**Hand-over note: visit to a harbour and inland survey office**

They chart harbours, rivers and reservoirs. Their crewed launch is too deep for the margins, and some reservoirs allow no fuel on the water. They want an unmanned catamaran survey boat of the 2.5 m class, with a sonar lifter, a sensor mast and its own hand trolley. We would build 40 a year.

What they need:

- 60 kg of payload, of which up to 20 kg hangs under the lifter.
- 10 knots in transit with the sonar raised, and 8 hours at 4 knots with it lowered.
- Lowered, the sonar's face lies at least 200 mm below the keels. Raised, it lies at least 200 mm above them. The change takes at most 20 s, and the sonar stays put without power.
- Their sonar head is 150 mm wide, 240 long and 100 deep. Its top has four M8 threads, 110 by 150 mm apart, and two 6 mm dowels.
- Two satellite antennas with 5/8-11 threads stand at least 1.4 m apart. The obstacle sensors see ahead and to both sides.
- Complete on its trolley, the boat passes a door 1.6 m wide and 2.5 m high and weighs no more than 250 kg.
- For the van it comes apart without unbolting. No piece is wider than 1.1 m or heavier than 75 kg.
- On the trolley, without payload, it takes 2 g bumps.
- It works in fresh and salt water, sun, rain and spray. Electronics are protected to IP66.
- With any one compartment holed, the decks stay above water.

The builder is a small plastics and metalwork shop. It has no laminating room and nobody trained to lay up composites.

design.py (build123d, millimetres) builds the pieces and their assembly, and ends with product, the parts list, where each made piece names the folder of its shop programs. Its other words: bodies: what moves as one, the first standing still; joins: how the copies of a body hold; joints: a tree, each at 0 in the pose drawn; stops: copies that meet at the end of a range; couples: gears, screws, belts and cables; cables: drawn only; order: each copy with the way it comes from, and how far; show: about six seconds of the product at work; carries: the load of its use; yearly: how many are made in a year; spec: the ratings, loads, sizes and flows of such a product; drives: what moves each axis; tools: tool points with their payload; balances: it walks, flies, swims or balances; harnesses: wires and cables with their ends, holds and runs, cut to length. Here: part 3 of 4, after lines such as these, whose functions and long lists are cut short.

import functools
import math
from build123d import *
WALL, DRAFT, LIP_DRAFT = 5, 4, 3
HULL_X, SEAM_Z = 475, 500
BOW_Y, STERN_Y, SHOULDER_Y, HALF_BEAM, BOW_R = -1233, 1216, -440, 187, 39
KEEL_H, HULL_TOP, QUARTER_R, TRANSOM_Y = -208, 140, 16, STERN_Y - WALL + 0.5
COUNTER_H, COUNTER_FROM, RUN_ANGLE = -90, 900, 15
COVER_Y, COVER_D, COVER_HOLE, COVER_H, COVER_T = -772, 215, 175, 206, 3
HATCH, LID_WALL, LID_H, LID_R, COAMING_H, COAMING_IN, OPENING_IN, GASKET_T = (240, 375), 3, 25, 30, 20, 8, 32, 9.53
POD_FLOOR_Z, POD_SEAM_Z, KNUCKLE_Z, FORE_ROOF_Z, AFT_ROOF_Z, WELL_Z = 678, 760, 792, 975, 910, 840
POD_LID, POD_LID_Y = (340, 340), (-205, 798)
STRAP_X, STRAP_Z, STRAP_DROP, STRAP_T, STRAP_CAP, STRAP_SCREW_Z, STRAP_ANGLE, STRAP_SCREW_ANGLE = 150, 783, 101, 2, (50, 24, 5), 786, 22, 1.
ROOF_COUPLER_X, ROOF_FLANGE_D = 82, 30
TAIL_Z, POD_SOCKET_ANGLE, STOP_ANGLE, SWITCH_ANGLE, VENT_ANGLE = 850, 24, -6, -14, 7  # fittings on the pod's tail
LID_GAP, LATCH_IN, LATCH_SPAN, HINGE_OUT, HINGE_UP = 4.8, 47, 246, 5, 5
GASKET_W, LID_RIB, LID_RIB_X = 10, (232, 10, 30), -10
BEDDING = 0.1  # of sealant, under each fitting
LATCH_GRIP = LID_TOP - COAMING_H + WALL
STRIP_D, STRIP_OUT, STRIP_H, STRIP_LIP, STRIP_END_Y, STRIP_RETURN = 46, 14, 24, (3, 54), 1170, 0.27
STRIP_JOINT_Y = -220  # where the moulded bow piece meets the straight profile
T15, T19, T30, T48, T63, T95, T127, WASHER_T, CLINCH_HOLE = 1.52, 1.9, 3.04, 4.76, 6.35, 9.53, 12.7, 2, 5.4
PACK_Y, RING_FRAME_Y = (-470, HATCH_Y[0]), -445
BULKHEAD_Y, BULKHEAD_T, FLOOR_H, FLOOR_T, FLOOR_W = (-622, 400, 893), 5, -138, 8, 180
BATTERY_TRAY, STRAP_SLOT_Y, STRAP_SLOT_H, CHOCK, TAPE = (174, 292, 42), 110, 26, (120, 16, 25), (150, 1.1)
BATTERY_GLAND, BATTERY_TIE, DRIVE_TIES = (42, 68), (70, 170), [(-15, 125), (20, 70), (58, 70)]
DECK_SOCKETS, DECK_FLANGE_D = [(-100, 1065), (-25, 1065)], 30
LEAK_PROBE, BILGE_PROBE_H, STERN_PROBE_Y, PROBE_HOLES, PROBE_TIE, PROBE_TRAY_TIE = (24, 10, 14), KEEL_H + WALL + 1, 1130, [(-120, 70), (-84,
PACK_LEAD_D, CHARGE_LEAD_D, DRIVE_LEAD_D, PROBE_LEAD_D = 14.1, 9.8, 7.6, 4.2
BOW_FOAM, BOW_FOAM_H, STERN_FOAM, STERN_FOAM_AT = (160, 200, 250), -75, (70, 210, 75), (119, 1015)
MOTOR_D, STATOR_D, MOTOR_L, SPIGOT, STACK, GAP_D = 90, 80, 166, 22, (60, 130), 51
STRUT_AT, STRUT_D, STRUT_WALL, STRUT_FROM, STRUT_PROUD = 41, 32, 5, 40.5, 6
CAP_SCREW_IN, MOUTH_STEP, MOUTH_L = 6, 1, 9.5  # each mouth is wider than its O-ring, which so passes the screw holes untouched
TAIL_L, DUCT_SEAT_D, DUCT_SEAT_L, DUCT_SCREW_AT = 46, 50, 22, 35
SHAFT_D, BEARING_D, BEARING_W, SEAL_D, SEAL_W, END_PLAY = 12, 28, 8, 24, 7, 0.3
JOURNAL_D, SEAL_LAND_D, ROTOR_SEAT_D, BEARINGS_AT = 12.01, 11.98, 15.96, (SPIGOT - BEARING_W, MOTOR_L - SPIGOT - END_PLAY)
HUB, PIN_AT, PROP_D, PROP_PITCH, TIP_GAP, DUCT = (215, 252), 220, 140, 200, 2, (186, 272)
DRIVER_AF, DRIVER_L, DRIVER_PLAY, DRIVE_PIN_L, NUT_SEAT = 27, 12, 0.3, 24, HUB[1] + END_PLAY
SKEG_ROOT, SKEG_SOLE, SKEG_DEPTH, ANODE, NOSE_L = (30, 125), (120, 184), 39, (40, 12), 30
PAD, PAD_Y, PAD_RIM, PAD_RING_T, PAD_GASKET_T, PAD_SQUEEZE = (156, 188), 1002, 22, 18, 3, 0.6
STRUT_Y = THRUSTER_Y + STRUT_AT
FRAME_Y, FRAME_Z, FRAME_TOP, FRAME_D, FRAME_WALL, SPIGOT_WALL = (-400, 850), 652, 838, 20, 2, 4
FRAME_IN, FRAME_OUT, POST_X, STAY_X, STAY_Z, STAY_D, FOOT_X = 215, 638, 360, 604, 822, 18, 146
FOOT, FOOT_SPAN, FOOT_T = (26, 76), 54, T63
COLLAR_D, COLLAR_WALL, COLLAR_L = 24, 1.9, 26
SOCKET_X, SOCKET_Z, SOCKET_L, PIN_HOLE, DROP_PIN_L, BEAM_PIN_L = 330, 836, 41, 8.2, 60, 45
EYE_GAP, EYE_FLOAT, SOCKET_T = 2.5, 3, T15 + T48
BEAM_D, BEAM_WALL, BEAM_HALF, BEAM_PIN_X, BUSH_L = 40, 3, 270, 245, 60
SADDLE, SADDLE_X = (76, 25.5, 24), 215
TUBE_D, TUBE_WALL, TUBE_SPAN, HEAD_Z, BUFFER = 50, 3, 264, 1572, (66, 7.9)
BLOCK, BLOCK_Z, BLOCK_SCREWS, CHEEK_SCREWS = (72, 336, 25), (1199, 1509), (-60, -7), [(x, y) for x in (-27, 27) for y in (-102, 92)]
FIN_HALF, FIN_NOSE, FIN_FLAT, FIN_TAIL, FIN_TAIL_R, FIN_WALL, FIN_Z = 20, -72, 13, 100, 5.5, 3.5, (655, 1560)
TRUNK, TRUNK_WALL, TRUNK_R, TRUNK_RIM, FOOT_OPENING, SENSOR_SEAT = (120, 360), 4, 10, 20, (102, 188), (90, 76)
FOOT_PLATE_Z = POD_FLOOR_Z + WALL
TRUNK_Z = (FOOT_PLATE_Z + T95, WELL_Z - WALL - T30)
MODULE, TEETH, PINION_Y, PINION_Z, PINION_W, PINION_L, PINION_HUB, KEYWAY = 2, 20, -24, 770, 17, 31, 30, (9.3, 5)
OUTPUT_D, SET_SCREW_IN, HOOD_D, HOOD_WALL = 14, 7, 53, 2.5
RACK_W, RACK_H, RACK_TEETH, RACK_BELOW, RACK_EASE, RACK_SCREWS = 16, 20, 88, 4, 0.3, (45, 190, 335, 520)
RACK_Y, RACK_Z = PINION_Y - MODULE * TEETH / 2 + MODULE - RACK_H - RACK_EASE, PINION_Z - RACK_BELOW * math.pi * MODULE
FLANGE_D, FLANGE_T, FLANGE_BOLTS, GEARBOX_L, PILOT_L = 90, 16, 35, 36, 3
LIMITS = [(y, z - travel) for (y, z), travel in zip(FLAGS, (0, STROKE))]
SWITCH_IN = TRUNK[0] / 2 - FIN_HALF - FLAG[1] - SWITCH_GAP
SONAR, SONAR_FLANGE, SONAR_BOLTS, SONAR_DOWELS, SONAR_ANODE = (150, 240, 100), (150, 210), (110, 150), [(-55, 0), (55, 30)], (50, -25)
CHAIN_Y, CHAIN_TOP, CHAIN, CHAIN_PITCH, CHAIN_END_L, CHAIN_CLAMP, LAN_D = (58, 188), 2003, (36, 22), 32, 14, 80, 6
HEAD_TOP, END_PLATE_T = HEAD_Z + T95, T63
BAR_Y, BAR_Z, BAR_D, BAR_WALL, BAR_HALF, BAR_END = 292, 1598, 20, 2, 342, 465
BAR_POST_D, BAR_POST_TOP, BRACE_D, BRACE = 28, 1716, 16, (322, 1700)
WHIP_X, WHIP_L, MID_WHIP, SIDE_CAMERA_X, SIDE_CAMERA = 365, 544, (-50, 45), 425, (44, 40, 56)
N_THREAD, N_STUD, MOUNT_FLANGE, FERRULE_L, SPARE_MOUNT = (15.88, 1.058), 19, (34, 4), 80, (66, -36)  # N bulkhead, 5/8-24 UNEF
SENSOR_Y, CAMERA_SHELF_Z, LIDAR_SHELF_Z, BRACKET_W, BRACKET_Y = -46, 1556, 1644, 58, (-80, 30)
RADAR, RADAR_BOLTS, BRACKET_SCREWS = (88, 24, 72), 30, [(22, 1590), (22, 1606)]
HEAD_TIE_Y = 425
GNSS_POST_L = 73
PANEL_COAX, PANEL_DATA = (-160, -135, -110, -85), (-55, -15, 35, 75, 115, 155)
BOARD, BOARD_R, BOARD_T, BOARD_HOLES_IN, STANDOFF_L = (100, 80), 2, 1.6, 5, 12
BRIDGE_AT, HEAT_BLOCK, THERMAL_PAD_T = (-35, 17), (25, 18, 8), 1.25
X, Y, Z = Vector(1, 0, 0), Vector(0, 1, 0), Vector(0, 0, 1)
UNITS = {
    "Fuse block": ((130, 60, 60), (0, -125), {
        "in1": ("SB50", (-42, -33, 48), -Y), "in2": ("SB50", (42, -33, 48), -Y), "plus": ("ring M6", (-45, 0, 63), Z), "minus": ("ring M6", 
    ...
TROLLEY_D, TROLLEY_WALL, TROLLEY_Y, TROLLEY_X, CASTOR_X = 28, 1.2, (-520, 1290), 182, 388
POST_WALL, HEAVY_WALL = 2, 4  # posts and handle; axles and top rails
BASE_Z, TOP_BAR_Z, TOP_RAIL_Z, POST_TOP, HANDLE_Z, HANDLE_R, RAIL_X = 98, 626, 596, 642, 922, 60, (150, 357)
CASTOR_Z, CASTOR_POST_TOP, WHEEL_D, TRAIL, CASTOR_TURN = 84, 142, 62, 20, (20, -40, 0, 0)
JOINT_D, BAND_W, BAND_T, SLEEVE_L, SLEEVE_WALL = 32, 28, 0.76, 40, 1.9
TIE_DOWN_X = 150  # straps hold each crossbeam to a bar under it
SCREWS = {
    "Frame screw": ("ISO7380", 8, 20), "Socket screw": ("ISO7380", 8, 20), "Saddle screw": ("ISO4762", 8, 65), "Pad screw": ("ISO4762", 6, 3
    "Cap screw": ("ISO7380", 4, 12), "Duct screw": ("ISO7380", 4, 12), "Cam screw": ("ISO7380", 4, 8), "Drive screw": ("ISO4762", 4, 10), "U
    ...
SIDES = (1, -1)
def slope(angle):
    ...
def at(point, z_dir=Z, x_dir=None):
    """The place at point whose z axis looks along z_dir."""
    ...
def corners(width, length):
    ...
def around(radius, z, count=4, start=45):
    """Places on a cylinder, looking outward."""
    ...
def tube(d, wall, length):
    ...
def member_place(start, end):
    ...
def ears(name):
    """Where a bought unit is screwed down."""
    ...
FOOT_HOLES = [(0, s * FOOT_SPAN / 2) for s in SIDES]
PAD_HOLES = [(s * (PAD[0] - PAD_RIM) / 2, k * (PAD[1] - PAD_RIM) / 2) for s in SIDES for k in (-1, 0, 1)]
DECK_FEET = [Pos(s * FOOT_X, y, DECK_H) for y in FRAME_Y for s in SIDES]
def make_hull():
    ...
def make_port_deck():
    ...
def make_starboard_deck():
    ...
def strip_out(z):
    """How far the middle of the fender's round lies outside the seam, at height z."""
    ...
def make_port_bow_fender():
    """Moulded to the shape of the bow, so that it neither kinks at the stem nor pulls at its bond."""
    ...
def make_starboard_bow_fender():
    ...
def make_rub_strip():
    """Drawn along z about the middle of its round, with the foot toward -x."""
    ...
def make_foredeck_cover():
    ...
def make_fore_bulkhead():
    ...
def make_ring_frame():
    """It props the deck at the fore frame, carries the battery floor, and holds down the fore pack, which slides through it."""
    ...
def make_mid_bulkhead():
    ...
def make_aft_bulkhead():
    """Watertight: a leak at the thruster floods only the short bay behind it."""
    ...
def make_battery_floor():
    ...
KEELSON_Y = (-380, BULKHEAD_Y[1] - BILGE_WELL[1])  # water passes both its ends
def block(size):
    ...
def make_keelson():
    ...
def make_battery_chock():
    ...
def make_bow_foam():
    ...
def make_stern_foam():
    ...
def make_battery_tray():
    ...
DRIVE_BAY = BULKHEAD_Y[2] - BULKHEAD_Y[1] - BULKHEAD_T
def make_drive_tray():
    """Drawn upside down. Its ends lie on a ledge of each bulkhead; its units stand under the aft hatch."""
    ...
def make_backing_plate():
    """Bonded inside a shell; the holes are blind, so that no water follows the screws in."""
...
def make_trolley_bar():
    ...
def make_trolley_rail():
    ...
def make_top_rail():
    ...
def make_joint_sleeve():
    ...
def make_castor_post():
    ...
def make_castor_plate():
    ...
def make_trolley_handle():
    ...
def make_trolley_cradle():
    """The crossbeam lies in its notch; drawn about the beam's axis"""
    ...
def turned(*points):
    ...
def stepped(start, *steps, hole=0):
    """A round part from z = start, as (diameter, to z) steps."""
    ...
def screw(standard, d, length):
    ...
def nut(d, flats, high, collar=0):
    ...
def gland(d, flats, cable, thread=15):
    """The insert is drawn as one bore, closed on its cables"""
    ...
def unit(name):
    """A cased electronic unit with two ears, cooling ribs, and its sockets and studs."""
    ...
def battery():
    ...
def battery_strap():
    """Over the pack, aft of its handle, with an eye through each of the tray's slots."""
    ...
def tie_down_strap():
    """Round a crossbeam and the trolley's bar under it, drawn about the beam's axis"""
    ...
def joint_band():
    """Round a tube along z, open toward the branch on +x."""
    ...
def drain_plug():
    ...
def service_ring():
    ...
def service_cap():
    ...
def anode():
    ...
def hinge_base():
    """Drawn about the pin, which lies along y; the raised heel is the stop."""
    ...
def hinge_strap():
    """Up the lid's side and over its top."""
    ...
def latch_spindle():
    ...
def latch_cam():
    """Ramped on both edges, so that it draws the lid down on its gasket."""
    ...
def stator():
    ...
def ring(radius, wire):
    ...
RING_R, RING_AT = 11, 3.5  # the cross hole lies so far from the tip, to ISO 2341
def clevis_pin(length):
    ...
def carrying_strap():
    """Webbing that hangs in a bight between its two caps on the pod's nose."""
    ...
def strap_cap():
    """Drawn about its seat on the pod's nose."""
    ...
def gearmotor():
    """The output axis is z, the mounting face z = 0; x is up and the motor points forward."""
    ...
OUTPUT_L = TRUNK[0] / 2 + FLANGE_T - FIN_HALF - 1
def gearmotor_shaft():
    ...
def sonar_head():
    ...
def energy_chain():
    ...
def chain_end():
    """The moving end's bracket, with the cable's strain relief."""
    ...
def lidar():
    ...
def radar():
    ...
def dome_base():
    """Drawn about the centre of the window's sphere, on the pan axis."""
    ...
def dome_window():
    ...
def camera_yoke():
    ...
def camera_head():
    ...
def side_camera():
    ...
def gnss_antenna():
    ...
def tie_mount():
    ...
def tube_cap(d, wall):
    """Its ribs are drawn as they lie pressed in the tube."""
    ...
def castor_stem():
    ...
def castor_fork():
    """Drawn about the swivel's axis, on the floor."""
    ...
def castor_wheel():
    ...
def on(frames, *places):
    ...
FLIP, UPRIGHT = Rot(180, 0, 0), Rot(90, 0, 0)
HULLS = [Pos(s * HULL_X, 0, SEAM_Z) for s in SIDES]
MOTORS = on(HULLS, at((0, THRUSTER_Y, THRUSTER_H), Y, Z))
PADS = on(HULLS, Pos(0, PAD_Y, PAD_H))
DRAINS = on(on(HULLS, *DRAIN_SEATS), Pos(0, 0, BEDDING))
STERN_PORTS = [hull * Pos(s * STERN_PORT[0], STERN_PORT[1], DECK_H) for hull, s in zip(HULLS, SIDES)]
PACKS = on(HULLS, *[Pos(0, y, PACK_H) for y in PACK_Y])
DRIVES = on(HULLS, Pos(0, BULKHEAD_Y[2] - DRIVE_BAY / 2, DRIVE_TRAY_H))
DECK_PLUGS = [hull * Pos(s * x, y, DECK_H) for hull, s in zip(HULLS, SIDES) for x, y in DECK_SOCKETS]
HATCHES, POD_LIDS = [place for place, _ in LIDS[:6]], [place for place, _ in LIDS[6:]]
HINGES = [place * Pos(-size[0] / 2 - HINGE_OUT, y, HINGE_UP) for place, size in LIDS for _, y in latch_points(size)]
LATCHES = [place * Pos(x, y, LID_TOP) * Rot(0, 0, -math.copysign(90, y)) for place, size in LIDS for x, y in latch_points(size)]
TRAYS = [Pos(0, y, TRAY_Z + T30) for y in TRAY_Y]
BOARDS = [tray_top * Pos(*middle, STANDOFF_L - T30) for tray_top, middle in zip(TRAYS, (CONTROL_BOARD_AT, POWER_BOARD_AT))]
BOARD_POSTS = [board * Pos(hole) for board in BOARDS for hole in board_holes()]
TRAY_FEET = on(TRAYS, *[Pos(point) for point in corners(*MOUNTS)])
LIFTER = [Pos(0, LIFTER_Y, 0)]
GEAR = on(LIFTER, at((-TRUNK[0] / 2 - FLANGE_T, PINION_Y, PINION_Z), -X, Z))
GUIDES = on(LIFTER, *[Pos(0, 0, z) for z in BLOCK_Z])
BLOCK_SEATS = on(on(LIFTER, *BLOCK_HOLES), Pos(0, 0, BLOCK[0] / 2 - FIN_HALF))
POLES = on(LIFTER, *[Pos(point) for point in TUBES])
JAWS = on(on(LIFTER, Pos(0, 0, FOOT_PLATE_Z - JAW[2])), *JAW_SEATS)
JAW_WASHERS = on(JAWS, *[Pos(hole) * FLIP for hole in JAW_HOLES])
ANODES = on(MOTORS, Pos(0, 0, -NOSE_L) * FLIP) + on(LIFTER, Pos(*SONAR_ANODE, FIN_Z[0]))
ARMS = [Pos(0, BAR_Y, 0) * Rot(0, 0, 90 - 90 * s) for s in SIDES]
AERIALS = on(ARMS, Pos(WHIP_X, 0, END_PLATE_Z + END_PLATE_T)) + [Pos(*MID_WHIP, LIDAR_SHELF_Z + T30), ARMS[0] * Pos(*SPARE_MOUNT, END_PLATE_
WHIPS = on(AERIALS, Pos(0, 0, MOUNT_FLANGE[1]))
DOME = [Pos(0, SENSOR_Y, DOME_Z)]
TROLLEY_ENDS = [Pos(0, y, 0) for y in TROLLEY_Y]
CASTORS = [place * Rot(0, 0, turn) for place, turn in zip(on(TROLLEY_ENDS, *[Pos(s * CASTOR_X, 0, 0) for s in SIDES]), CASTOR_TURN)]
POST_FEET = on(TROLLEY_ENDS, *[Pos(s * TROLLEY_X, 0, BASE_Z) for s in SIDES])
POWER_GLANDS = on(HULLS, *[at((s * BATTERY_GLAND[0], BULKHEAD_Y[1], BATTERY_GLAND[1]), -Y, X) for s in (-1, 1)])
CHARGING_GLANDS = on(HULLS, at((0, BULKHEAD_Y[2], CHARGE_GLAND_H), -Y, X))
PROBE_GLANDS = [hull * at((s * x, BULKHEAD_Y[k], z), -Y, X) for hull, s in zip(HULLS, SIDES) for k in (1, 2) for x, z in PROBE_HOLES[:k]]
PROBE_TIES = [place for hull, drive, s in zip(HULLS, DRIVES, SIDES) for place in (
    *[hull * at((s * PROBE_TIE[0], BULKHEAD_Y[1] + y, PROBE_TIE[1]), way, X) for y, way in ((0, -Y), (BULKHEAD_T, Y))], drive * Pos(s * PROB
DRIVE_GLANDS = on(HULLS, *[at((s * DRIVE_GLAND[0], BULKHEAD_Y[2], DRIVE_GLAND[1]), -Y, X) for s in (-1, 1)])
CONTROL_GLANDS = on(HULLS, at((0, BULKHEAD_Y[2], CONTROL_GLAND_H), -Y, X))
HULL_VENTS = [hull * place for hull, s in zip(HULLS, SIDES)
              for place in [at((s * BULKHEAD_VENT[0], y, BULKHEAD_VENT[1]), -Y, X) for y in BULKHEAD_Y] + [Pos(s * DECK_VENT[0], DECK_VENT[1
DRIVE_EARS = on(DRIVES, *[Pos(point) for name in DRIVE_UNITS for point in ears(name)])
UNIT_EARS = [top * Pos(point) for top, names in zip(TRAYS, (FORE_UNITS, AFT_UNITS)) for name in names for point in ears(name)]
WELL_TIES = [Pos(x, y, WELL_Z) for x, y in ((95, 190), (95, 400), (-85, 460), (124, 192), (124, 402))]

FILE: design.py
FLOOR_TIES = [Pos(x, y, FOOT_PLATE_Z) for x in (-215, 200) for y in (60, 330, 600)] + [Pos(115, 40, FOOT_PLATE_Z)]
BRACKET_TIE = at((BRACKET_W / 2 + T30, 6, 1590), X, Y)
DROP_PINS, BEAM_PINS = on(FRAMES, Pos(SOCKET_X, 0, FRAME_TOP + T63)), on(FRAMES, at((BEAM_PIN_X, -BEAM_D / 2, FRAME_Z), -Y, X))
ORIGIN = [Pos(0, 0, 0)]

PLACES = {
    "Hull": HULLS, "Port deck": HULLS[:1], "Starboard deck": HULLS[1:], "Port bow fender": HULLS[:1], "Starboard bow fender": HULLS[1:],
    "Rub strip": [hull * at((s * (HALF_BEAM + strip_out(STRIP_H)), (STRIP_JOINT_Y + STRIP_END_Y) / 2, STRIP_H), Y * -s, (s, 0, slope(DRAFT))) for hull, s in zip(HULLS, SIDES)],
    "Foredeck cover": on(HULLS, Pos(0, COVER_Y, COVER_H + BEDDING)),
    **{f"{name} bulkhead": [hull * Pos(0, y + BULKHEAD_T / 2, 0) * Rot(0, 0, 90 - 90 * s) * UPRIGHT * Pos(0, 0, -BULKHEAD_T / 2) for hull, s in zip(HULLS, SIDES)]
       for name, y in zip(("Fore", "Mid", "Aft"), BULKHEAD_Y)},
    "Keelson": on(HULLS, Pos(0, sum(KEELSON_Y) / 2, KEEL_H + WALL)),
    "Battery floor": on(HULLS, Pos(0, (BULKHEAD_Y[0] + BULKHEAD_T + BULKHEAD_Y[1]) / 2, FLOOR_H)),
    "Ring frame": on(HULLS, Pos(0, RING_FRAME_Y + BULKHEAD_T, 0) * UPRIGHT),
    "Bow foam": on(HULLS, Pos(0, BULKHEAD_Y[0] - BOW_FOAM[1] / 2, BOW_FOAM_H)),
    "Stern foam": on(HULLS, *[Pos(s * STERN_FOAM_AT[0], STERN_FOAM_AT[1], COUNTER_H + WALL) for s in SIDES]),
    "Battery chock": on(PACKS[1::2], Pos(0, (BATTERY_TRAY[1] + CHOCK[1] + 1) / 2, -TAPE[1])),
    "Battery tray": PACKS, "Tray tape": on(PACKS, Pos(0, 0, -TAPE[1])), "Battery": on(PACKS, Pos(0, 0, T19)), "Battery strap": on(PACKS, Pos(0, STRAP_SLOT_Y, 0)),
    "Battery tie mount": on(HULLS, *[Pos(s * BATTERY_TIE[0], BATTERY_TIE[1], FLOOR_H + FLOOR_T) for s in (-1, 1)]),
    "Drive tray": on(DRIVES, FLIP), "Tray ledge": on(DRIVES, *[Pos(0, s * (DRIVE_BAY - CHOCK[1]) / 2, -T30 - CHOCK[2]) for s in SIDES]),
    **{name: on(DRIVES, Pos(UNITS[name][1])) for name in DRIVE_UNITS},
    "Drive screw": on(DRIVE_EARS, Pos(0, 0, 3)), "Drive nut": on(DRIVE_EARS, Pos(0, 0, -T30) * FLIP), "Drive tie mount": on(DRIVES, *map(Pos, DRIVE_TIES)),
    "Leak probe": on(HULLS, *[Pos(0, BULKHEAD_Y[1] + (BULKHEAD_T - s * (BULKHEAD_T + LEAK_PROBE[1])) / 2, BILGE_PROBE_H) for s in SIDES], Pos(0, STERN_PROBE_Y, COUNTER_H + WALL)),
    "Probe tie mount": PROBE_TIES, "Drain socket": DRAINS, "Drain plug": DRAINS, "Stern port": STERN_PORTS, "Stern cap": STERN_PORTS,
    "Probe gland": PROBE_GLANDS, "Probe gland nut": on(PROBE_GLANDS, Pos(0, 0, -BULKHEAD_T) * FLIP),
    "Charging gland": CHARGING_GLANDS, "Charging gland nut": on(CHARGING_GLANDS, Pos(0, 0, -BULKHEAD_T) * FLIP),
    "Drive gland": DRIVE_GLANDS, "Drive gland nut": on(DRIVE_GLANDS, Pos(0, 0, -BULKHEAD_T) * FLIP),
    "Control gland": CONTROL_GLANDS, "Control gland nut": on(CONTROL_GLANDS, Pos(0, 0, -BULKHEAD_T) * FLIP),
    "Power gland": POWER_GLANDS, "Power gland nut": on(POWER_GLANDS, Pos(0, 0, -BULKHEAD_T) * FLIP),
    "Hull vent": HULL_VENTS, "Hull vent nut": on(HULL_VENTS, Pos(0, 0, -WALL) * FLIP),
    "Deck socket": DECK_PLUGS[::2], "Charging socket": DECK_PLUGS[1::2], "Deck socket nut": on(DECK_PLUGS, Pos(0, 0, -WALL) * FLIP),
    "Umbilical plug": on([DECK_PLUGS[0], POD_SOCKETS[0], DECK_PLUGS[2], POD_SOCKETS[1]], Pos(0, 0, 4)), "Charging cap": on(DECK_PLUGS[1::2], Pos(0, 0, 4)),
    "Deck backing plate": on(on(HULLS, *DECK_FEET), Pos(0, 0, -WALL) * FLIP),
    "Pad ring": on(HULLS, Pos(0, PAD_Y, COUNTER_H + WALL)),
    # hatches
    "Hull hatch": on(HATCHES, Pos(0, 0, LID_GAP)), "Hatch gasket": on(HATCHES, Pos(0, 0, COAMING_H)),
    "Pod lid": on(POD_LIDS, Pos(0, 0, LID_GAP)), "Lid gasket": on(POD_LIDS, Pos(0, 0, COAMING_H)),
    "Lid rib": on(POD_LIDS, *[Pos(LID_RIB_X, y, LID_GAP + LID_H - LID_WALL) * FLIP for _, y in latch_points(POD_LID)]),
    "Hinge base": HINGES, "Hinge leaf": HINGES, "Latch body": LATCHES, "Latch spindle": LATCHES, "Latch nut": on(LATCHES, Pos(0, 0, -LID_WALL - BEDDING) * FLIP),
    "Latch cam": on(LATCHES, Pos(0, 0, -LATCH_GRIP - T30)), "Cam screw": on(LATCHES, Pos(0, 0, -LATCH_GRIP - T30) * FLIP),
    # thrusters
    "Motor housing": MOTORS, "Nose cap": MOTORS, "Tail cap": on(MOTORS, Pos(0, 0, MOTOR_L)), "Propeller shaft": MOTORS, "Thruster stator": MOTORS, "Thruster rotor": MOTORS, "Duct": MOTORS,
    "Port propeller": MOTORS[:1], "Starboard propeller": MOTORS[1:], "Drive pin": on(MOTORS, at((-DRIVE_PIN_L / 2, 0, PIN_AT), X)),
    "Propeller driver": on(MOTORS, Pos(0, 0, PIN_AT) * Rot(0, 0, 90)), "Propeller washer": on(MOTORS, Pos(0, 0, NUT_SEAT)), "Propeller nut": on(MOTORS, Pos(0, 0, NUT_SEAT + WASHER_T)),
    **{f"Bearing {ring} ring": on(MOTORS, *[Pos(0, 0, z) for z in BEARINGS_AT]) for ring in ("inner", "outer")},
    "Cap seal": on(MOTORS, Pos(0, 0, 15)), "Tail cap seal": on(MOTORS, Pos(0, 0, MOTOR_L - 15)),
    "Shaft seal": on(MOTORS, *[Pos(0, 0, MOTOR_L + TAIL_L - 1 - k * SEAL_W) for k in (2, 1)]),
    "Cap screw": on(MOTORS, *around(MOTOR_D / 2, CAP_SCREW_IN), *around(MOTOR_D / 2, MOTOR_L - CAP_SCREW_IN)),
    "Duct screw": on(MOTORS, *around(DUCT_SEAT_D / 2 + 5, MOTOR_L + DUCT_SCREW_AT)),
    "Thruster strut": on(MOTORS, at((STRUT_FROM, 0, STRUT_AT), X)), "Thruster pad": PADS, "Pad gasket": on(PADS, Pos(0, 0, T127)),
    "Pad gland": on(PADS, Pos(0, STRUT_Y - PAD_Y, T127 + STRUT_PROUD)), "Thruster skeg": on(MOTORS, at((-MOTOR_D / 2, -T63 / 2, 0), Y, -X)),
    "Motor controller": on(PADS, Pos(*UNITS["Motor controller"][1], T127)), "Controller screw": on(PADS, *[Pos(x, y, T127 + 3) for x, y in ears("Motor controller")]),
    "Anode": ANODES, "Anode screw": on(ANODES, Pos(0, 0, ANODE[1])),
    "Pad screw": on(PADS, *[Pos(hole) * FLIP for hole in PAD_HOLES]),

    # frames and crossbeams
    "Frame tube": on(FRAMES, member_place(*FRAME_TUBE)), "Frame post": on(FRAMES, member_place(*FRAME_POST)), "Frame stay": on(FRAMES, member_place(*FRAME_STAY)),
    "Frame leg": on(FRAMES, *[Pos(HULL_X + s * FOOT_X, 0, 0) * member_place(*FRAME_LEG) for s in SIDES]),
    "Frame collar": on(FRAMES, *[at((HULL_X + s * (FOOT_X - COLLAR_L / 2), 0, FRAME_Z), X * s) for s in SIDES]),
    "Frame foot": on(FRAMES, *[Pos(HULL_X + s * FOOT_X, 0, FOOT_Z - FOOT_T) for s in SIDES]),
    "Frame eye": on(FRAMES, Pos(SOCKET_X, 0, FRAME_TOP)), "Frame cap": on(FRAMES, at(FRAME_TUBE[1], X)),
    "Frame screw": on(on(HULLS, *DECK_FEET), *[Pos(x, y, FOOT_T) for x, y in FOOT_HOLES]),
    "Socket shim": on(FRAMES, POD_SIDE), "Socket plate": on(FRAMES, POD_SIDE * Pos(0, 0, T15)),
    "Socket web": on(FRAMES, Pos(0, T48 / 2, 0) * UPRIGHT), "Socket tube": on(FRAMES, Pos(SOCKET_X, 0, FRAME_TOP - EYE_GAP - SOCKET_L)),
    "Socket backing plate": on(FRAMES, POD_SIDE * Pos(0, 0, -WALL) * FLIP), "Socket screw": on(FRAMES, *[POD_SIDE * Pos(x, y, SOCKET_T) for x, y in FOOT_HOLES]),
    "Socket tie": [Pos(0, y + T63 / 2, 0) * UPRIGHT for y in FRAME_Y],
    "Drop pin": DROP_PINS, "Beam pin": BEAM_PINS, "Pin ring": on(DROP_PINS, Pos(0, 0, RING_AT - DROP_PIN_L - RING_R) * UPRIGHT) + on(BEAM_PINS, Pos(0, -RING_R, RING_AT - BEAM_PIN_L)),
    "Crossbeam": [at((-BEAM_HALF, y, FRAME_Z), X, Y) for y in FRAME_Y], "Beam bush": [at((s * BEAM_HALF, y, FRAME_Z), X * s, Y) for y in FRAME_Y for s in SIDES],
    "Saddle": [at((x - s * SADDLE[2] / 2, y, FRAME_Z), X * s, Y) for x, y in SADDLES for s in SIDES],
    "Saddle backing plate": [Pos(x, y, FOOT_PLATE_Z) for x, y in SADDLES],
    "Saddle screw": [Pos(x, y + dy, FRAME_Z - SADDLE[1] - 0.5) * FLIP for x, y in SADDLES for _, dy in FOOT_HOLES],
    # pod
    "Pod tub": ORIGIN, "Pod top": ORIGIN, "Nose guard": ORIGIN, "Carrying strap": ORIGIN, "Strap cap": STRAP_CAPS, "Strap screw": on(STRAP_HOLES, Pos(0, 0, STRAP_T + STRAP_CAP[2])),
    "Strap washer": on(STRAP_HOLES, FLIP * Pos(0, 0, WALL + 0.03)), "Strap nut": on(STRAP_HOLES, FLIP * Pos(0, 0, WALL + 0.83)),
    "Pod socket": POD_SOCKETS, "Pod socket nut": on(POD_SOCKETS, Pos(0, 0, -WALL - 0.3) * FLIP),
    "Stop button": [on_tail(STOP_ANGLE)], "Stop button nut": [on_tail(STOP_ANGLE) * Pos(0, 0, -WALL - 0.2) * FLIP],
    "Power switch": [on_tail(SWITCH_ANGLE)], "Power switch nut": [on_tail(SWITCH_ANGLE) * Pos(0, 0, -WALL - 0.2) * FLIP],
    "Vent": [on_tail(VENT_ANGLE)], "Vent nut": [on_tail(VENT_ANGLE) * Pos(0, 0, -WALL - 0.1) * FLIP],
    "Connector panel": [WELL_WALL], "Coax coupler": [WELL_WALL * Pos(x, 0, T63) for x in PANEL_COAX], "Data coupler": [WELL_WALL * Pos(x, 0, T63) for x in PANEL_DATA],
    "Panel screw": on(PANEL_HOLES, Pos(0, 0, T63)), "Panel washer": on(PANEL_HOLES, FLIP * Pos(0, 0, WALL)), "Panel nut": on(PANEL_HOLES, FLIP * Pos(0, 0, WALL + 0.8)),
    **{name: [Pos(x, y, POD_FLOOR_Z) * FLIP for x, y in SERVICE_PORTS] for name in ("Service port", "Service cap")},
    "Roof coupler": ROOF_COUPLERS, "Roof coupler nut": on(ROOF_COUPLERS, Pos(0, 0, -WALL) * FLIP),
    "Antenna post": BOSSES, "Post washer": on(BOSSES, Pos(0, 0, -WALL) * FLIP), "Post screw": on(BOSSES, Pos(0, 0, -WALL - WASHER_T) * FLIP), "GNSS antenna": on(BOSSES, Pos(0, 0, GNSS_POST_L)),
    "Fore tray": on(TRAYS[:1], Pos(0, 0, -T30)), "Aft tray": on(TRAYS[1:], Pos(0, 0, -T30)), "Rubber mount": on(TRAY_FEET, Pos(0, 0, -T30)), "Mount screw": TRAY_FEET,
    **{name: [top * Pos(UNITS[name][1])] for top, names in zip(TRAYS, (FORE_UNITS, AFT_UNITS)) for name in names},
    "Unit screw": on(UNIT_EARS, Pos(0, 0, 3)), "Unit nut": on(UNIT_EARS, Pos(0, 0, -T30) * FLIP),
    "Control board": BOARDS[:1], "Power board": BOARDS[1:], "Standoff": on(BOARD_POSTS, Pos(0, 0, -STANDOFF_L)), "Board screw": on(BOARD_POSTS, Pos(0, 0, BOARD_T)),
    "Heat block": on(BOARDS[:1], Pos(*BRIDGE_AT, T30 - STANDOFF_L)), "Thermal pad": on(BOARDS[:1], Pos(*BRIDGE_AT, T30 - STANDOFF_L + HEAT_BLOCK[2])),
    "Well tie mount": WELL_TIES, "Floor tie mount": FLOOR_TIES, "Mast tie mount": [BRACKET_TIE, Pos(0, HEAD_TIE_Y, HEAD_TOP)],
    # lifter
    "Foot plate": on(LIFTER, Pos(0, 0, FOOT_PLATE_Z)), "Trunk": on(LIFTER, Pos(0, 0, TRUNK_Z[0])), "Trunk collar": on(LIFTER, Pos(0, 0, TRUNK_Z[1])),
    "Motion sensor": on(LIFTER, Pos(*UNITS["Motion sensor"][1], TRUNK_Z[0])), "Sensor screw": on(LIFTER, *[Pos(x, y, TRUNK_Z[0] + 3) for x, y in ears("Motion sensor")]),
    "Motor flange": on(GEAR, Pos(0, 0, -FLANGE_T)), "Trunk seal": on(GEAR, Pos(0, 0, -PILOT_L - SEAL_W)), "Lifter gearmotor": GEAR, "Gearmotor shaft": GEAR,
    "Gearmotor screw": on(GEAR, *[Pos(0, 0, GEARBOX_L) * bolt for bolt in GEARMOTOR_BOLTS]),
    "Pinion": on(GEAR, Pos(0, 0, -OUTPUT_L)), "Pinion set screw": on(GEAR, at((PINION_HUB / 2, 0, PINION_L - SET_SCREW_IN - OUTPUT_L), X)),
    "Pinion guard": on(LIFTER, at((-TRUNK_HOLE[0] / 2, PINION_Y, PINION_Z), X, -Z)),
    "Limit switch": on(LIFTER, *[at((TRUNK[0] / 2, y, z), X) for y, z in LIMITS]),
    "Guide tube": on(POLES, Pos(0, 0, TRUNK_Z[0])), "Tube plug": on(POLES, Pos(0, 0, TRUNK_Z[0]), Pos(0, 0, HEAD_Z) * FLIP),
    "Foot plate screw": on(LIFTER, *[Pos(x, y, FOOT_PLATE_Z) * FLIP for x, y in PLUG_HOLES]), "Head screw": on(LIFTER, *[Pos(x, y, HEAD_TOP) for x, y in PLUG_HOLES]),
    "Bottom buffer": on(POLES, Pos(0, 0, TRUNK_Z[0])), "Top buffer": on(POLES, Pos(0, 0, BLOCK_Z[1] + BLOCK[2] + T19)),
    "Fin": LIFTER, "Fin cap": on(LIFTER, Pos(0, 0, FIN_Z[1])), "Sonar flange": on(LIFTER, Pos(0, 0, FIN_Z[0] - T95)), "Sonar head": on(LIFTER, Pos(0, 0, FIN_Z[0] - T95)),
    "Sonar screw": on(LIFTER, *[Pos(x, y, FIN_Z[0]) for x, y in corners(*SONAR_BOLTS)]),
    "Rack": on(LIFTER, Pos(-FIN_HALF - RACK_W, RACK_Y, RACK_Z)), "Rack screw": on(on(LIFTER, *RACK_HOLES), Pos(0, 0, RACK_W)),
    "Limit flag": on(LIFTER, *FLAG_HOLES), "Fin guide": JAWS, "Jaw washer": JAW_WASHERS, "Jaw screw": on(JAW_WASHERS, Pos(0, 0, WASHER_T)),
    "Guide block": GUIDES, "Guide cheek": on(GUIDES, Pos(0, 0, -T19), Pos(0, 0, BLOCK[2])),
    "Guide screw": on(GUIDES, *[Pos(x, y, -T19) * FLIP for x, y in CHEEK_SCREWS]), "Guide nut": on(GUIDES, *[Pos(x, y, BLOCK[2] + T19) for x, y in CHEEK_SCREWS]),
    "Block washer": BLOCK_SEATS, "Block screw": on(BLOCK_SEATS, Pos(0, 0, WASHER_T)), "Cable bush": [Pos(0, CHAIN_Y[1], FIN_Z[1])],
    "Energy chain": ORIGIN, "Chain end": [Pos(0, CHAIN_Y[1], FIN_Z[1] + T63)],
    "Chain screw": [Pos(x, y + s * dy, z + 3) for s, y, z in zip((-1, 1), CHAIN_Y, (HEAD_TOP, FIN_Z[1] + T63)) for x, dy in CHAIN_FOOT],
    # mast head
    "Head plate": [Pos(0, 0, HEAD_Z)], "Bar post": [Pos(0, BAR_Y, HEAD_TOP)], "Bar post cap": [Pos(0, BAR_Y, BAR_POST_TOP - 3)],
    "Bar arm": on(ARMS, member_place(*BAR_ARM)), "Bar brace": on(ARMS, member_place(*BAR_BRACE)), "Bar end plate": on(ARMS, Pos(0, 0, END_PLATE_Z)),
    "Radar plate": [at((0, BRACKET_Y[0], RADAR_Z), Y, X)], "Bracket cheek": [at((s * (BRACKET_W + T30) / 2 - T30 / 2, CHEEK_Y, RADAR_Z), X, Y) for s in SIDES],
    "Bracket screw": [at((s * (BRACKET_W / 2 + T30), y, z), X * s) for s in SIDES for y, z in BRACKET_SCREWS],
    "Camera shelf": [Pos(0, 0, CAMERA_SHELF_Z)], "Lidar shelf": [Pos(0, 0, LIDAR_SHELF_Z)],
    "Aerial lug": on(ARMS[:1], Pos(0, 0, END_PLATE_Z)), "Aerial mount": AERIALS, "Whip ferrule": WHIPS[:3], "Whip antenna": WHIPS[:3], "Aerial cap": WHIPS[3:],
    "Whip nut": [mount * Pos(0, 0, -thick) * FLIP for mount, thick in zip(AERIALS, (END_PLATE_T, END_PLATE_T, T30, END_PLATE_T))],
    "Side camera": [Pos(s * SIDE_CAMERA_X, BAR_Y, END_PLATE_Z + END_PLATE_T) for s in SIDES], "Camera screw": on(ARMS, *[Pos(x, y, END_PLATE_Z) * FLIP for x, y in CAMERA_HOLES]),
    "Lidar": [Pos(0, SENSOR_Y, LIDAR_SHELF_Z + T30)], "Lidar window": [Pos(0, SENSOR_Y, LIDAR_SHELF_Z + T30 + 20)], "Lidar screw": [Pos(0, SENSOR_Y, LIDAR_SHELF_Z) * FLIP],
    "Radar": [Pos(0, BRACKET_Y[0], RADAR_Z)], "Radar screw": [at((s * RADAR_BOLTS / 2, BRACKET_Y[0] + T30, RADAR_Z), Y) for s in SIDES],
    "Dome camera base": DOME, "Dome window": DOME, "Camera yoke": DOME, "Camera head": on(DOME, Pos(0, 0, -8)), "Dome screw": [Pos(x, y, CAMERA_SHELF_Z + T30) for x, y in DOME_HOLES],
    # trolley
    "Trolley axle": on(TROLLEY_ENDS, member_place(*TROLLEY_AXLE)), "Trolley bar": on(TROLLEY_ENDS, member_place(*TROLLEY_BAR)), "Trolley handle": TROLLEY_ENDS[1:],
    "Trolley post": [Pos(s * TROLLEY_X, TROLLEY_Y[0], 0) * member_place(*TROLLEY_POST) for s in SIDES],
    "Trolley rail": on([Pos(s * x, 0, BASE_Z) for x in RAIL_X for s in SIDES], member_place(*TROLLEY_RAIL)),
    "Top rail": on([Pos(s * TROLLEY_X, 0, TOP_RAIL_Z) * Rot(0, 90, 0) for s in SIDES], member_place(*TROLLEY_RAIL)),
    "Trolley cradle": [at((s * TROLLEY_X - T63 / 2, y, FRAME_Z), X, Y) for s in SIDES for y in FRAME_Y],
    "Tie-down bar": [at((-TROLLEY_X, y, TOP_RAIL_Z), X, Z) for y in FRAME_Y], "Tie-down strap": [Pos(s * TIE_DOWN_X, y, FRAME_Z) for y in FRAME_Y for s in SIDES],
    "Post sleeve": on(POST_FEET, Pos(0, 0, JOINT_D / 2 + 1)), "Bar sleeve": on(TROLLEY_ENDS, *[at((s * (TROLLEY_X - JOINT_D / 2 - 1), 0, TOP_BAR_Z), X * -s) for s in SIDES]),
    "Rail sleeve": [at((s * x, y + way * (JOINT_D / 2 + 1), BASE_Z), Y * way) for x in RAIL_X for s in SIDES for y, way in zip(TROLLEY_Y, SIDES)],
    "Joint band": on(POST_FEET, at((0, 0, 0), X, Z)) + on(TROLLEY_ENDS, *[at((s * CASTOR_X, 0, BASE_Z), Z, X * -s) for s in SIDES]),
    "Tube cap": on(CASTORS, Pos(0, 0, CASTOR_POST_TOP)) + [Pos(s * TROLLEY_X, TROLLEY_Y[0], POST_TOP) for s in SIDES],
    "Castor post": on(CASTORS, Pos(0, 0, CASTOR_Z + T127)), "Castor plate": on(CASTORS, Pos(0, 0, CASTOR_Z)),
    "Castor stem": CASTORS, "Castor fork": CASTORS, "Castor wheel": on(CASTORS, at((0, -TRAIL, WHEEL_D / 2), X)),
}


def copies(name, piece):
    return [place * piece for place in PLACES[name]]


if __name__ == "__main__":
    assembly = Compound(children=[
        *copies("Hull", make_hull()),  # Hull
        *copies("Port deck", make_port_deck()),  # Port deck
        *copies("Starboard deck", make_starboard_deck()),  # Starboard deck
        *copies("Port bow fender", make_port_bow_fender()),  # Port bow fender
        *copies("Starboard bow fender", make_starboard_bow_fender()),  # Starboard bow fender
        *copies("Rub strip", make_rub_strip()),  # Rub strip
        *copies("Foredeck cover", make_foredeck_cover()),  # Foredeck cover
        *copies("Fore bulkhead", make_fore_bulkhead()),  # Fore bulkhead
        *copies("Ring frame", make_ring_frame()),  # Ring frame
        *copies("Mid bulkhead", make_mid_bulkhead()),  # Mid bulkhead
        *copies("Aft bulkhead", make_aft_bulkhead()),  # Aft bulkhead
        *copies("Keelson", make_keelson()),  # Keelson
        *copies("Battery floor", make_battery_floor()),  # Battery floor
        *copies("Bow foam", make_bow_foam()),  # Bow foam
        *copies("Stern foam", make_stern_foam()),  # Stern foam
        *copies("Battery chock", make_battery_chock()),  # Battery chock
        *copies("Battery tray", make_battery_tray()),  # Battery tray
        *copies("Tray tape", block((TAPE[0], BATTERY_TRAY[1], TAPE[1]))),  # Tray tape
        *copies("Battery", battery()),  # Battery
        *copies("Battery strap", battery_strap()),  # Battery strap
        *copies("Battery tie mount", tie_mount()),  # Battery tie mount
        *copies("Tray ledge", make_battery_chock()),  # Tray ledge
        *copies("Drive tray", make_drive_tray()),  # Drive tray
        *copies("Fuse block", unit("Fuse block")),  # Fuse block
        *copies("Contactor", unit("Contactor")),  # Contactor
        *copies("Motor controller", unit("Motor controller")),  # Motor controller
        *copies("Drive screw", screw(*SCREWS["Drive screw"])),  # Drive screw
        *copies("Drive nut", stepped(-0.9, (CLINCH_HOLE, 0), (7.9, 2), hole=4)),  # Drive nut
        *copies("Drive tie mount", tie_mount()),  # Drive tie mount
        *copies("Power gland", gland(25, 30, PACK_LEAD_D)),  # Power gland
        *copies("Power gland nut", nut(25, 32, 7)),  # Power gland nut
        *copies("Charging gland", gland(20, 24, CHARGE_LEAD_D)),  # Charging gland
        *copies("Charging gland nut", nut(20, 30, 10)),  # Charging gland nut
        *copies("Probe gland", gland(12, 15, PROBE_LEAD_D)),  # Probe gland
        *copies("Probe gland nut", nut(12, 18, 6)),  # Probe gland nut
        *copies("Drive gland", gland(16, 20, DRIVE_LEAD_D)),  # Drive gland
        *copies("Drive gland nut", nut(16, 24, 8)),  # Drive gland nut
        *copies("Control gland", gland(16, 20, 9)),  # Control gland
        *copies("Control gland nut", nut(16, 24, 8)),  # Control gland nut
        *copies("Leak probe", block(LEAK_PROBE)),  # Leak probe
        *copies("Probe tie mount", tie_mount()),  # Probe tie mount
        *copies("Stern port", service_ring()),  # Stern port
        *copies("Stern cap", service_cap()),  # Stern cap
        *copies("Drain socket", stepped(-WALL, (20.3, 0), (34, 4), hole=16)),  # Drain socket
        *copies("Drain plug", drain_plug()),  # Drain plug
        *copies("Hull vent", stepped(-12, (12, 0), (17, 7))),  # Hull vent
        *copies("Hull vent nut", nut(12, 18, 6)),  # Hull vent nut
        *copies("Deck socket", stepped(-18, (20, 0), (DECK_FLANGE_D, 4), (23, 16))),  # Deck socket
        *copies("Charging socket", stepped(-18, (20, 0), (DECK_FLANGE_D, 4), (23, 16))),  # Charging socket
        *copies("Deck socket nut", nut(20, 30, 10)),  # Deck socket nut
        *copies("Umbilical plug", turned((11.5, 0), (14, 0), (14, 24), (12, 26), (12, 42), (8, 50), (0, 50), (0, 13), (11.5, 13))),  # Umbilical plug
        *copies("Charging cap", turned((11.5, 0), (15, 0), (15, 34), (12, 44), (0, 44), (0, 13), (11.5, 13))),  # Charging cap
        *copies("Deck backing plate", make_backing_plate()),  # Deck backing plate
        *copies("Pad ring", make_pad_ring()),  # Pad ring
        *copies("Hull hatch", make_hull_hatch()),  # Hull hatch
        *copies("Hatch gasket", make_hatch_gasket()),  # Hatch gasket
        *copies("Pod lid", make_pod_lid()),  # Pod lid
        *copies("Lid rib", make_lid_rib()),  # Lid rib
        *copies("Lid gasket", make_lid_gasket()),  # Lid gasket
        *copies("Hinge base", hinge_base()),  # Hinge base
        *copies("Hinge leaf", hinge_strap()),  # Hinge leaf
        *copies("Latch body", turned((5, -11.5), (8, -11.5), (8, 0), (14, 0), (14, 3), (11, 8), (7.5, 8), (7.5, 1), (5, 1))),  # Latch body
        *copies("Latch spindle", latch_spindle()),  # Latch spindle
        *copies("Latch nut", nut(16, 24, 8)),  # Latch nut
        *copies("Latch cam", latch_cam()),  # Latch cam
        *copies("Cam screw", screw(*SCREWS["Cam screw"])),  # Cam screw
        *copies("Motor housing", make_motor_housing()),  # Motor housing
        *copies("Nose cap", make_nose_cap()),  # Nose cap
        *copies("Tail cap", make_tail_cap()),  # Tail cap
        *copies("Propeller shaft", make_propeller_shaft()),  # Propeller shaft
        *copies("Thruster stator", stator()),  # Thruster stator
        *copies("Thruster rotor", stepped(STACK[0], (GAP_D - 1.2, STACK[1]), hole=16)),  # Thruster rotor
        *copies("Duct", make_duct()),  # Duct
        *copies("Port propeller", make_port_propeller()),  # Port propeller
        *copies("Starboard propeller", make_starboard_propeller()),  # Starboard propeller
        *copies("Propeller driver", make_propeller_driver()),  # Propeller driver
        *copies("Drive pin", stepped(0, (4, DRIVE_PIN_L))),  # Drive pin
        *copies("Propeller washer", tube(24, 7.8, WASHER_T)),  # Propeller washer
        *copies("Propeller nut", nut(8, 13, 6.8, 2.4)),  # Propeller nut
        *copies("Bearing inner ring", tube(17.1, 2.55, BEARING_W)),  # Bearing inner ring
        *copies("Bearing outer ring", tube(BEARING_D, 5.4, BEARING_W)),  # Bearing outer ring
        *copies("Cap seal", ring(39, 3)),  # Cap seal
        *copies("Tail cap seal", ring(37.5, 3)),  # Tail cap seal
        *copies("Shaft seal", tube(SEAL_D, (SEAL_D - SHAFT_D) / 2, SEAL_W)),  # Shaft seal
        *copies("Cap screw", screw(*SCREWS["Cap screw"])),  # Cap screw
        *copies("Duct screw", screw(*SCREWS["Duct screw"])),  # Duct screw
        *copies("Thruster strut", make_thruster_strut()),  # Thruster strut
        *copies("Thruster skeg", make_thruster_skeg()),  # Thruster skeg
        *copies("Thruster pad", make_thruster_pad()),  # Thruster pad
        *copies("Pad gasket", make_pad_gasket()),  # Pad gasket
        *copies("Pad gland", gland(25, 30, 14.5, 8)),  # Pad gland
        *copies("Pad screw", screw(*SCREWS["Pad screw"])),  # Pad screw
        *copies("Controller screw", screw(*SCREWS["Controller screw"])),  # Controller screw
        *copies("Anode", anode()),  # Anode
        *copies("Anode screw", screw(*SCREWS["Anode screw"])),  # Anode screw
        *copies("Frame tube", make_frame_tube()),  # Frame tube
        *copies("Frame post", make_frame_post()),  # Frame post
        *copies("Frame stay", make_frame_stay()),  # Frame stay
        *copies("Frame leg", make_frame_leg()),  # Frame leg
        *copies("Frame collar", make_frame_collar()),  # Frame collar
        *copies("Frame foot", make_frame_foot()),  # Frame foot
        *copies("Frame eye", make_frame_eye()),  # Frame eye
        *copies("Frame cap", make_frame_cap()),  # Frame cap
        *copies("Frame screw", screw(*SCREWS["Frame screw"])),  # Frame screw
        *copies("Socket plate", make_socket_plate()),  # Socket plate
        *copies("Socket shim", make_socket_shim()),  # Socket shim
        *copies("Socket web", make_socket_web()),  # Socket web
        *copies("Socket tube", make_socket_tube()),  # Socket tube
        *copies("Socket backing plate", make_backing_plate()),  # Socket backing plate
        *copies("Socket tie", make_socket_tie()),  # Socket tie
        *copies("Socket screw", screw(*SCREWS["Socket screw"])),  # Socket screw
        *copies("Drop pin", clevis_pin(DROP_PIN_L)),  # Drop pin
        *copies("Beam pin", clevis_pin(BEAM_PIN_L)),  # Beam pin
        *copies("Pin ring", ring(RING_R, 1.5)),  # Pin ring
        *copies("Crossbeam", make_crossbeam()),  # Crossbeam
        *copies("Beam bush", make_beam_bush()),  # Beam bush
        *copies("Saddle", make_saddle()),  # Saddle
        *copies("Saddle backing plate", make_backing_plate()),  # Saddle backing plate
        *copies("Saddle screw", screw(*SCREWS["Saddle screw"])),  # Saddle screw
        *copies("Pod tub", make_pod_tub()),  # Pod tub
        *copies("Pod top", make_pod_top()),  # Pod top
        *copies("Nose guard", make_nose_guard()),  # Nose guard
        *copies("Service port", service_ring()),  # Service port
        *copies("Service cap", service_cap()),  # Service cap
        *copies("Carrying strap", carrying_strap()),  # Carrying strap
        *copies("Strap cap", strap_cap()),  # Strap cap
        *copies("Strap screw", screw(*SCREWS["Strap screw"])),  # Strap screw
        *copies("Strap washer", tube(9, 2.35, 0.8)),  # Strap washer
        *copies("Strap nut", nut(4, 7, 3.2, 1.8)),  # Strap nut
        *copies("Pod socket", stepped(-18, (20, 0), (30, 4), (23, 16))),  # Pod socket
        *copies("Pod socket nut", nut(20, 30, 10)),  # Pod socket nut
        *copies("Stop button", stepped(-34, (15, -14), (16, 0), (26, 6), (16, 14), (32, 24))),  # Stop button
        *copies("Stop button nut", nut(16, 24, 8)),  # Stop button nut
        *copies("Power switch", stepped(-30, (15, -14), (16, 0), (20, 2), (12, 3))),  # Power switch
        *copies("Power switch nut", nut(16, 24, 8)),  # Power switch nut
        *copies("Vent", stepped(-12, (12, 0), (17, 7))),  # Vent
        *copies("Vent nut", nut(12, 18, 6)),  # Vent nut
        *copies("Connector panel", make_connector_panel()),  # Connector panel
        *copies("Panel screw", screw(*SCREWS["Panel screw"])),  # Panel screw
        *copies("Panel washer", tube(9, 2.35, 0.8)),  # Panel washer
        *copies("Panel nut", nut(4, 7, 3.2, 1.8)),  # Panel nut
        *copies("Coax coupler", stepped(-20, (9.5, -12), (12, 0), (16, 3), (9.5, 10))),  # Coax coupler
        *copies("Data coupler", stepped(-22, (12, -14), (16, 0), (20, 4), (12, 10))),  # Data coupler
        *copies("Roof coupler", stepped(-20, (9.5, -12), (12, 0), (ROOF_FLANGE_D, 3), (9.5, 10))),  # Roof coupler
        *copies("Roof coupler nut", nut(12, 18, 6)),  # Roof coupler nut
        *copies("Antenna post", make_antenna_post()),  # Antenna post
        *copies("Post washer", tube(24, 7.8, WASHER_T)),  # Post washer
        *copies("Post screw", screw(*SCREWS["Post screw"])),  # Post screw
        *copies("GNSS antenna", gnss_antenna()),  # GNSS antenna
        *copies("Fore tray", make_fore_tray()),  # Fore tray
        *copies("Aft tray", make_aft_tray()),  # Aft tray
        *copies("Rubber mount", turned((0, -20), (15, -20), (15, -18), (10, -18), (10, 0), (2, 0), (2, -8), (0, -8))),  # Rubber mount
        *copies("Mount screw", screw(*SCREWS["Mount screw"])),  # Mount screw
        *copies("Computer", unit("Computer")),  # Computer
        *copies("RTK receiver", unit("RTK receiver")),  # RTK receiver
        *copies("Motion sensor", unit("Motion sensor")),  # Motion sensor
        *copies("Sensor screw", screw(*SCREWS["Sensor screw"])),  # Sensor screw
        *copies("Network switch", unit("Network switch")),  # Network switch
        *copies("Radio", unit("Radio")),  # Radio
        *copies("Converter", unit("Converter")),  # Converter
        *copies("Unit screw", screw(*SCREWS["Unit screw"])),  # Unit screw
        *copies("Unit nut", stepped(-0.9, (CLINCH_HOLE, 0), (7.9, 2), hole=4)),  # Unit nut
        *copies("Control board", make_control_board()),  # Control board
        *copies("Power board", make_power_board()),  # Power board
        *copies("Standoff", tube(4.2, 0.6, STANDOFF_L)),  # Standoff
        *copies("Board screw", screw(*SCREWS["Board screw"])),  # Board screw
        *copies("Heat block", make_heat_block()),  # Heat block
        *copies("Thermal pad", block((*HEAT_BLOCK[:2], THERMAL_PAD_T))),  # Thermal pad
        *copies("Well tie mount", tie_mount()),  # Well tie mount
        *copies("Floor tie mount", tie_mount()),  # Floor tie mount
        *copies("Mast tie mount", tie_mount()),  # Mast tie mount
        *copies("Foot plate", make_foot_plate()),  # Foot plate
        *copies("Trunk", make_trunk()),  # Trunk
        *copies("Trunk collar", make_trunk_collar()),  # Trunk collar
        *copies("Motor flange", make_motor_flange()),  # Motor flange
        *copies("Trunk seal", tube(SEAL_D, (SEAL_D - OUTPUT_D) / 2, SEAL_W)),  # Trunk seal
        *copies("Lifter gearmotor", gearmotor()),  # Lifter gearmotor
        *copies("Gearmotor shaft", gearmotor_shaft()),  # Gearmotor shaft
        *copies("Gearmotor screw", screw(*SCREWS["Gearmotor screw"])),  # Gearmotor screw
        *copies("Pinion", make_pinion()),  # Pinion
        *copies("Pinion set screw", turned((0, -6), (1.9, -6), (2.5, -5.4), (2.5, 0), (1.3, 0), (1.3, -2.3), (0, -2.3))),  # Pinion set screw
        *copies("Pinion guard", make_pinion_guard()),  # Pinion guard
        *copies("Limit switch", stepped(-SWITCH_IN, (12, 0), (17, 4), (12, 35))),  # Limit switch
        *copies("Guide tube", make_guide_tube()),  # Guide tube
        *copies("Tube plug", make_tube_plug()),  # Tube plug
        *copies("Foot plate screw", screw(*SCREWS["Foot plate screw"])),  # Foot plate screw
        *copies("Head screw", screw(*SCREWS["Head screw"])),  # Head screw
        *copies("Bottom buffer", make_bottom_buffer()),  # Bottom buffer
        *copies("Top buffer", make_top_buffer()),  # Top buffer
        *copies("Fin", make_fin()),  # Fin
        *copies("Fin cap", make_fin_cap()),  # Fin cap
        *copies("Sonar flange", make_sonar_flange()),  # Sonar flange
        *copies("Sonar head", sonar_head()),  # Sonar head
        *copies("Sonar screw", screw(*SCREWS["Sonar screw"])),  # Sonar screw
        *copies("Rack", make_rack()),  # Rack
        *copies("Rack screw", screw(*SCREWS["Rack screw"])),  # Rack screw
        *copies("Limit flag", make_limit_flag()),  # Limit flag
        *copies("Fin guide", make_fin_guide()),  # Fin guide
        *copies("Jaw washer", tube(22, 7.7, WASHER_T)),  # Jaw washer
        *copies("Jaw screw", screw(*SCREWS["Jaw screw"])),  # Jaw screw
        *copies("Guide block", make_guide_block()),  # Guide block
        *copies("Guide cheek", make_guide_cheek()),  # Guide cheek
        *copies("Guide screw", screw(*SCREWS["Guide screw"])),  # Guide screw
        *copies("Guide nut", nut(4, 7, 3.2, 1.8)),  # Guide nut
        *copies("Block washer", tube(22, 7.7, WASHER_T)),  # Block washer

        *copies("Block screw", screw(*SCREWS["Block screw"])),  # Block screw
        *copies("Cable bush", tube(18.6, 6.2, 6)),  # Cable bush
        *copies("Energy chain", energy_chain()),  # Energy chain
        *copies("Chain end", chain_end()),  # Chain end
        *copies("Chain screw", screw(*SCREWS["Chain screw"])),  # Chain screw
        *copies("Head plate", make_head_plate()),  # Head plate
        *copies("Bar post", make_bar_post()),  # Bar post
        *copies("Bar post cap", tube_cap(BAR_POST_D, BAR_WALL)),  # Bar post cap
        *copies("Bar arm", make_bar_arm()),  # Bar arm
        *copies("Bar brace", make_bar_brace()),  # Bar brace
        *copies("Bar end plate", make_bar_end_plate()),  # Bar end plate
        *copies("Aerial lug", make_aerial_lug()),  # Aerial lug
        *copies("Radar plate", make_radar_plate()),  # Radar plate
        *copies("Bracket cheek", make_bracket_cheek()),  # Bracket cheek
        *copies("Bracket screw", screw(*SCREWS["Bracket screw"])),  # Bracket screw
        *copies("Camera shelf", make_camera_shelf()),  # Camera shelf
        *copies("Lidar shelf", make_lidar_shelf()),  # Lidar shelf
        *copies("Aerial mount", stepped(-N_STUD, (N_THREAD[0], 0), MOUNT_FLANGE, (N_THREAD[0], 16))),  # Aerial mount
        *copies("Whip ferrule", turned((N_THREAD[0] / 2, 0), (10, 0), (10, 20), (12, 20), (12, FERRULE_L), (0, FERRULE_L), (0, 13), (N_THREAD[0] / 2, 13))),  # Whip ferrule
        *copies("Whip antenna", stepped(FERRULE_L, (20, WHIP_L - 18), (22, WHIP_L))),  # Whip antenna
        *copies("Aerial cap", turned((N_THREAD[0] / 2, 0), (9, 0), (9, 14), (4, 16), (4, 24), (0, 24), (0, 13), (N_THREAD[0] / 2, 13))),  # Aerial cap
        *copies("Whip nut", nut(N_THREAD[0], 19, 3)),  # Whip nut
        *copies("Side camera", side_camera()),  # Side camera
        *copies("Camera screw", screw(*SCREWS["Camera screw"])),  # Camera screw
        *copies("Lidar", lidar()),  # Lidar
        *copies("Lidar window", tube(100, 3, 36)),  # Lidar window
        *copies("Lidar screw", screw("ISO4762", 6.35, 9.5)),  # Lidar screw
        *copies("Radar", radar()),  # Radar
        *copies("Radar screw", screw(*SCREWS["Radar screw"])),  # Radar screw
        *copies("Dome camera base", dome_base()),  # Dome camera base
        *copies("Dome window", dome_window()),  # Dome window
        *copies("Camera yoke", camera_yoke()),  # Camera yoke
        *copies("Camera head", camera_head()),  # Camera head
        *copies("Dome screw", screw(*SCREWS["Dome screw"])),  # Dome screw
        *copies("Trolley axle", make_trolley_axle()),  # Trolley axle
        *copies("Trolley bar", make_trolley_bar()),  # Trolley bar
        *copies("Trolley handle", make_trolley_handle()),  # Trolley handle
        *copies("Trolley post", make_trolley_post()),  # Trolley post
        *copies("Trolley rail", make_trolley_rail()),  # Trolley rail
        *copies("Top rail", make_top_rail()),  # Top rail
        *copies("Trolley cradle", make_trolley_cradle()),  # Trolley cradle
        *copies("Tie-down bar", make_trolley_bar()),  # Tie-down bar
        *copies("Tie-down strap", tie_down_strap()),  # Tie-down strap
        *copies("Post sleeve", make_joint_sleeve()),  # Post sleeve
        *copies("Rail sleeve", make_joint_sleeve()),  # Rail sleeve
        *copies("Bar sleeve", make_joint_sleeve()),  # Bar sleeve
        *copies("Joint band", joint_band()),  # Joint band
        *copies("Tube cap", tube_cap(TROLLEY_D, POST_WALL)),  # Tube cap
        *copies("Castor post", make_castor_post()),  # Castor post
        *copies("Castor plate", make_castor_plate()),  # Castor plate
        *copies("Castor stem", castor_stem()),  # Castor stem
        *copies("Castor fork", castor_fork()),  # Castor fork
        *copies("Castor wheel", castor_wheel()),  # Castor wheel
    ])


# ---------------------------------------------------------------- pieces
def each(name, share=0, of=1):
    """The names of a piece's copies, or of one of their equal shares."""
    count = len(PLACES[name]) // of
    return [f"{name}-{share * count + k + 1}" for k in range(count)]


def of_tray(name, k):
    """The copies at the ears of the units on the fore or the aft tray."""
    fore = 2 * len(FORE_UNITS)
    return each(name)[fore:] if k else each(name)[:fore]


def ribs(k):
    """Of the lids, only the pod's have ribs."""
    return each("Lid rib", k - len(HATCHES), len(POD_LIDS)) if k >= len(HATCHES) else []


def place_of(copy):
    name, _, number = copy.rpartition("-")
    return PLACES[name][int(number) - 1]


def spot(place, point=(0, 0, 0)):
    return [round(v, 3) for v in (place * Pos(*point)).position]


def heading(place, way=Z):
    return [round(v, 5) for v in (place * Pos(way)).position - place.position]


def made(material, finish, *names, **more):
    return {name: {"folder": name.lower().replace(" ", "_"), "material": material, "finish": finish, **more} for name in names}


def bought(what, material, finish, grams, *threads, **more):
    return {"bought": what, "material": material, "finish": finish, "grams": grams, "threads": list(threads), **more}


def male(d, pitch, start, end):
    return {"male": True, "d": d, "pitch": pitch, "from": [0, 0, start], "to": [0, 0, end]}


def tapped(d, pitch, start, end, point=(0, 0)):
    return {"male": False, "d": d, "pitch": pitch, "from": [*point, start], "to": [*point, end]}


ALU, SHEET, STAINLESS = "aluminium 6061-T6", "aluminium 5052-H32", "stainless steel 316"
YELLOW, NAVY, BLACK, WHITE, BRIGHT = "#f5a50f plastic", "#0b1650 plastic", "black plastic", "white plastic", "stainless steel"
HINGE, LATCH, WHIP = "bond-on cranked hinge 316 with 90 degree stop", "sealed quarter-turn latch M16, 316, with detents", "glass-fibre whip antenna with N plug base"
MOTOR, GEARMOTOR = "frameless brushless motor 80 x 70, 33 V 1.5 kW 5.5 N m, sensorless", "self-locking worm gear motor 24 V 80 W 100:1 12 N m with Hall encoder and suppression"
DOME_CAMERA, LIDAR, CASTOR = "pan and tilt dome camera, PoE 10 W, with motors and encoders", "16-line lidar 103 x 72, PoE 8 W", "heavy-duty swivel castor 62x30 mm, trail 20 mm, with brake and M12 stem, 180 kg"

PIECES = {
    **made("ASA", YELLOW, "Port deck", "Starboard deck", "Hull hatch", "Pod lid", "Pod top", "Pod tub"),
    **made("ASA", NAVY, "Hull"), **made("ASA", BLACK, "Nose guard"), **made("ASA", "#4a4f8c plastic", "Foredeck cover"),
    **made("ABS", "grey plastic", "Fore bulkhead", "Ring frame", "Mid bulkhead", "Aft bulkhead", "Battery floor", "Keelson", "Battery chock", "Lid rib"),
    **made("ABS", "grey plastic", "Tray ledge", folder="battery_chock"),
    **made("foam", "white foam", "Bow foam", "Stern foam"), **made("foam", "black foam", "Hatch gasket", "Lid gasket"),
    **made("foam", "black rubber", "Port bow fender", "Starboard bow fender", "Rub strip"), **made("rubber EPDM", "black rubber", "Pad gasket", "Bottom buffer", "Top buffer"),
    **made(SHEET, "aluminium", "Battery tray", "Drive tray", "Fore tray", "Aft tray"),
    **made(SHEET, "dark grey paint", "Radar plate", "Bracket cheek", "Camera shelf", "Lidar shelf"),
    **made(ALU, "light grey paint", "Head plate", "Bar post", "Bar arm", "Bar brace", "Bar end plate", "Aerial lug"),
    **made(ALU, "black anodised", "Motor housing", "Nose cap", "Tail cap", "Thruster strut", "Thruster skeg", "Thruster pad", "Pad ring", "Crossbeam", "Saddle", "Connector panel", "Antenna post",
           "Foot plate", "Trunk", "Trunk collar", "Motor flange", "Guide tube", "Tube plug", "Fin cap", "Sonar flange"),
    **made("aluminium 6063-T6", "black anodised", "Fin"), **made(ALU, "aluminium", "Beam bush", "Heat block"), **made("acetal (POM)", BLACK, "Guide block", "Fin guide"),
    **made(STAINLESS, BRIGHT, "Frame tube", "Frame post", "Frame stay", "Frame leg", "Frame foot", "Frame eye", "Frame cap", "Socket plate", "Socket shim", "Socket web", "Socket tube",
           "Frame collar", "Socket backing plate", "Socket tie", "Propeller shaft", "Propeller driver", "Rack", "Limit flag", "Guide cheek"),
    **made("phosphor bronze", "bronze", "Pinion"),
    **made(STAINLESS, BRIGHT, "Deck backing plate", "Saddle backing plate", folder="backing_plate"),
    **made("PA12", BLACK, "Duct", "Port propeller", "Starboard propeller", "Pinion guard"), **made("FR4", "green plastic", "Control board", "Power board"),
    **made("mild steel S235", "black paint", "Trolley axle", "Trolley post", "Trolley bar", "Trolley rail", "Top rail", "Trolley handle", "Trolley cradle", "Castor post", "Castor plate"),
    **made("mild steel S235", "black paint", "Tie-down bar", folder="trolley_bar"), **made("mild steel S235", "black paint", "Post sleeve", "Rail sleeve", "Bar sleeve", folder="joint_sleeve"),
    **{name: {"bought": f"{standard} M{d}x{length} A4" + ", nylon patch" * (name not in ("Guide screw", "Strap screw", "Panel screw")), "finish": BRIGHT} for name, (standard, d, length) in SCREWS.items()},
    **{name: {"bought": f"ISO4035 M{d}x1.5 A4", "finish": BRIGHT} for d, names in (
        (12, ("Hull vent nut", "Vent nut", "Roof coupler nut", "Probe gland nut")), (16, ("Latch nut", "Stop button nut", "Power switch nut", "Drive gland nut", "Control gland nut")),
        (20, ("Charging gland nut", "Deck socket nut", "Pod socket nut"))) for name in names},
    **{name: {"bought": what, **({"finish": BRIGHT} if "A4" in what else {})} for name, what in {
        "Drive pin": f"ISO2338 4x{DRIVE_PIN_L} A4", "Propeller nut": "ISO10511 M8x1.25 A4", "Tail cap seal": "ORING 72x3", "Drive nut": "CLINCH M4", "Unit nut": "CLINCH M4",
        "Cap seal": "ORING 75x3", "Strap washer": "ISO7089 M4 A4", "Strap nut": "ISO10511 M4x0.7 A4", "Standoff": f"STANDOFF M3x{STANDOFF_L}", "Pinion set screw": "ISO4026 M5x6 A4, nylon patch", "Guide nut": "ISO10511 M4x0.7 A4",
        "Panel washer": "ISO7089 M4 A4", "Panel nut": "ISO10511 M4x0.7 A4"}.items()},
    **{name: bought("large washer 8.4x24x2", STAINLESS, BRIGHT, 6) for name in ("Post washer", "Propeller washer")},
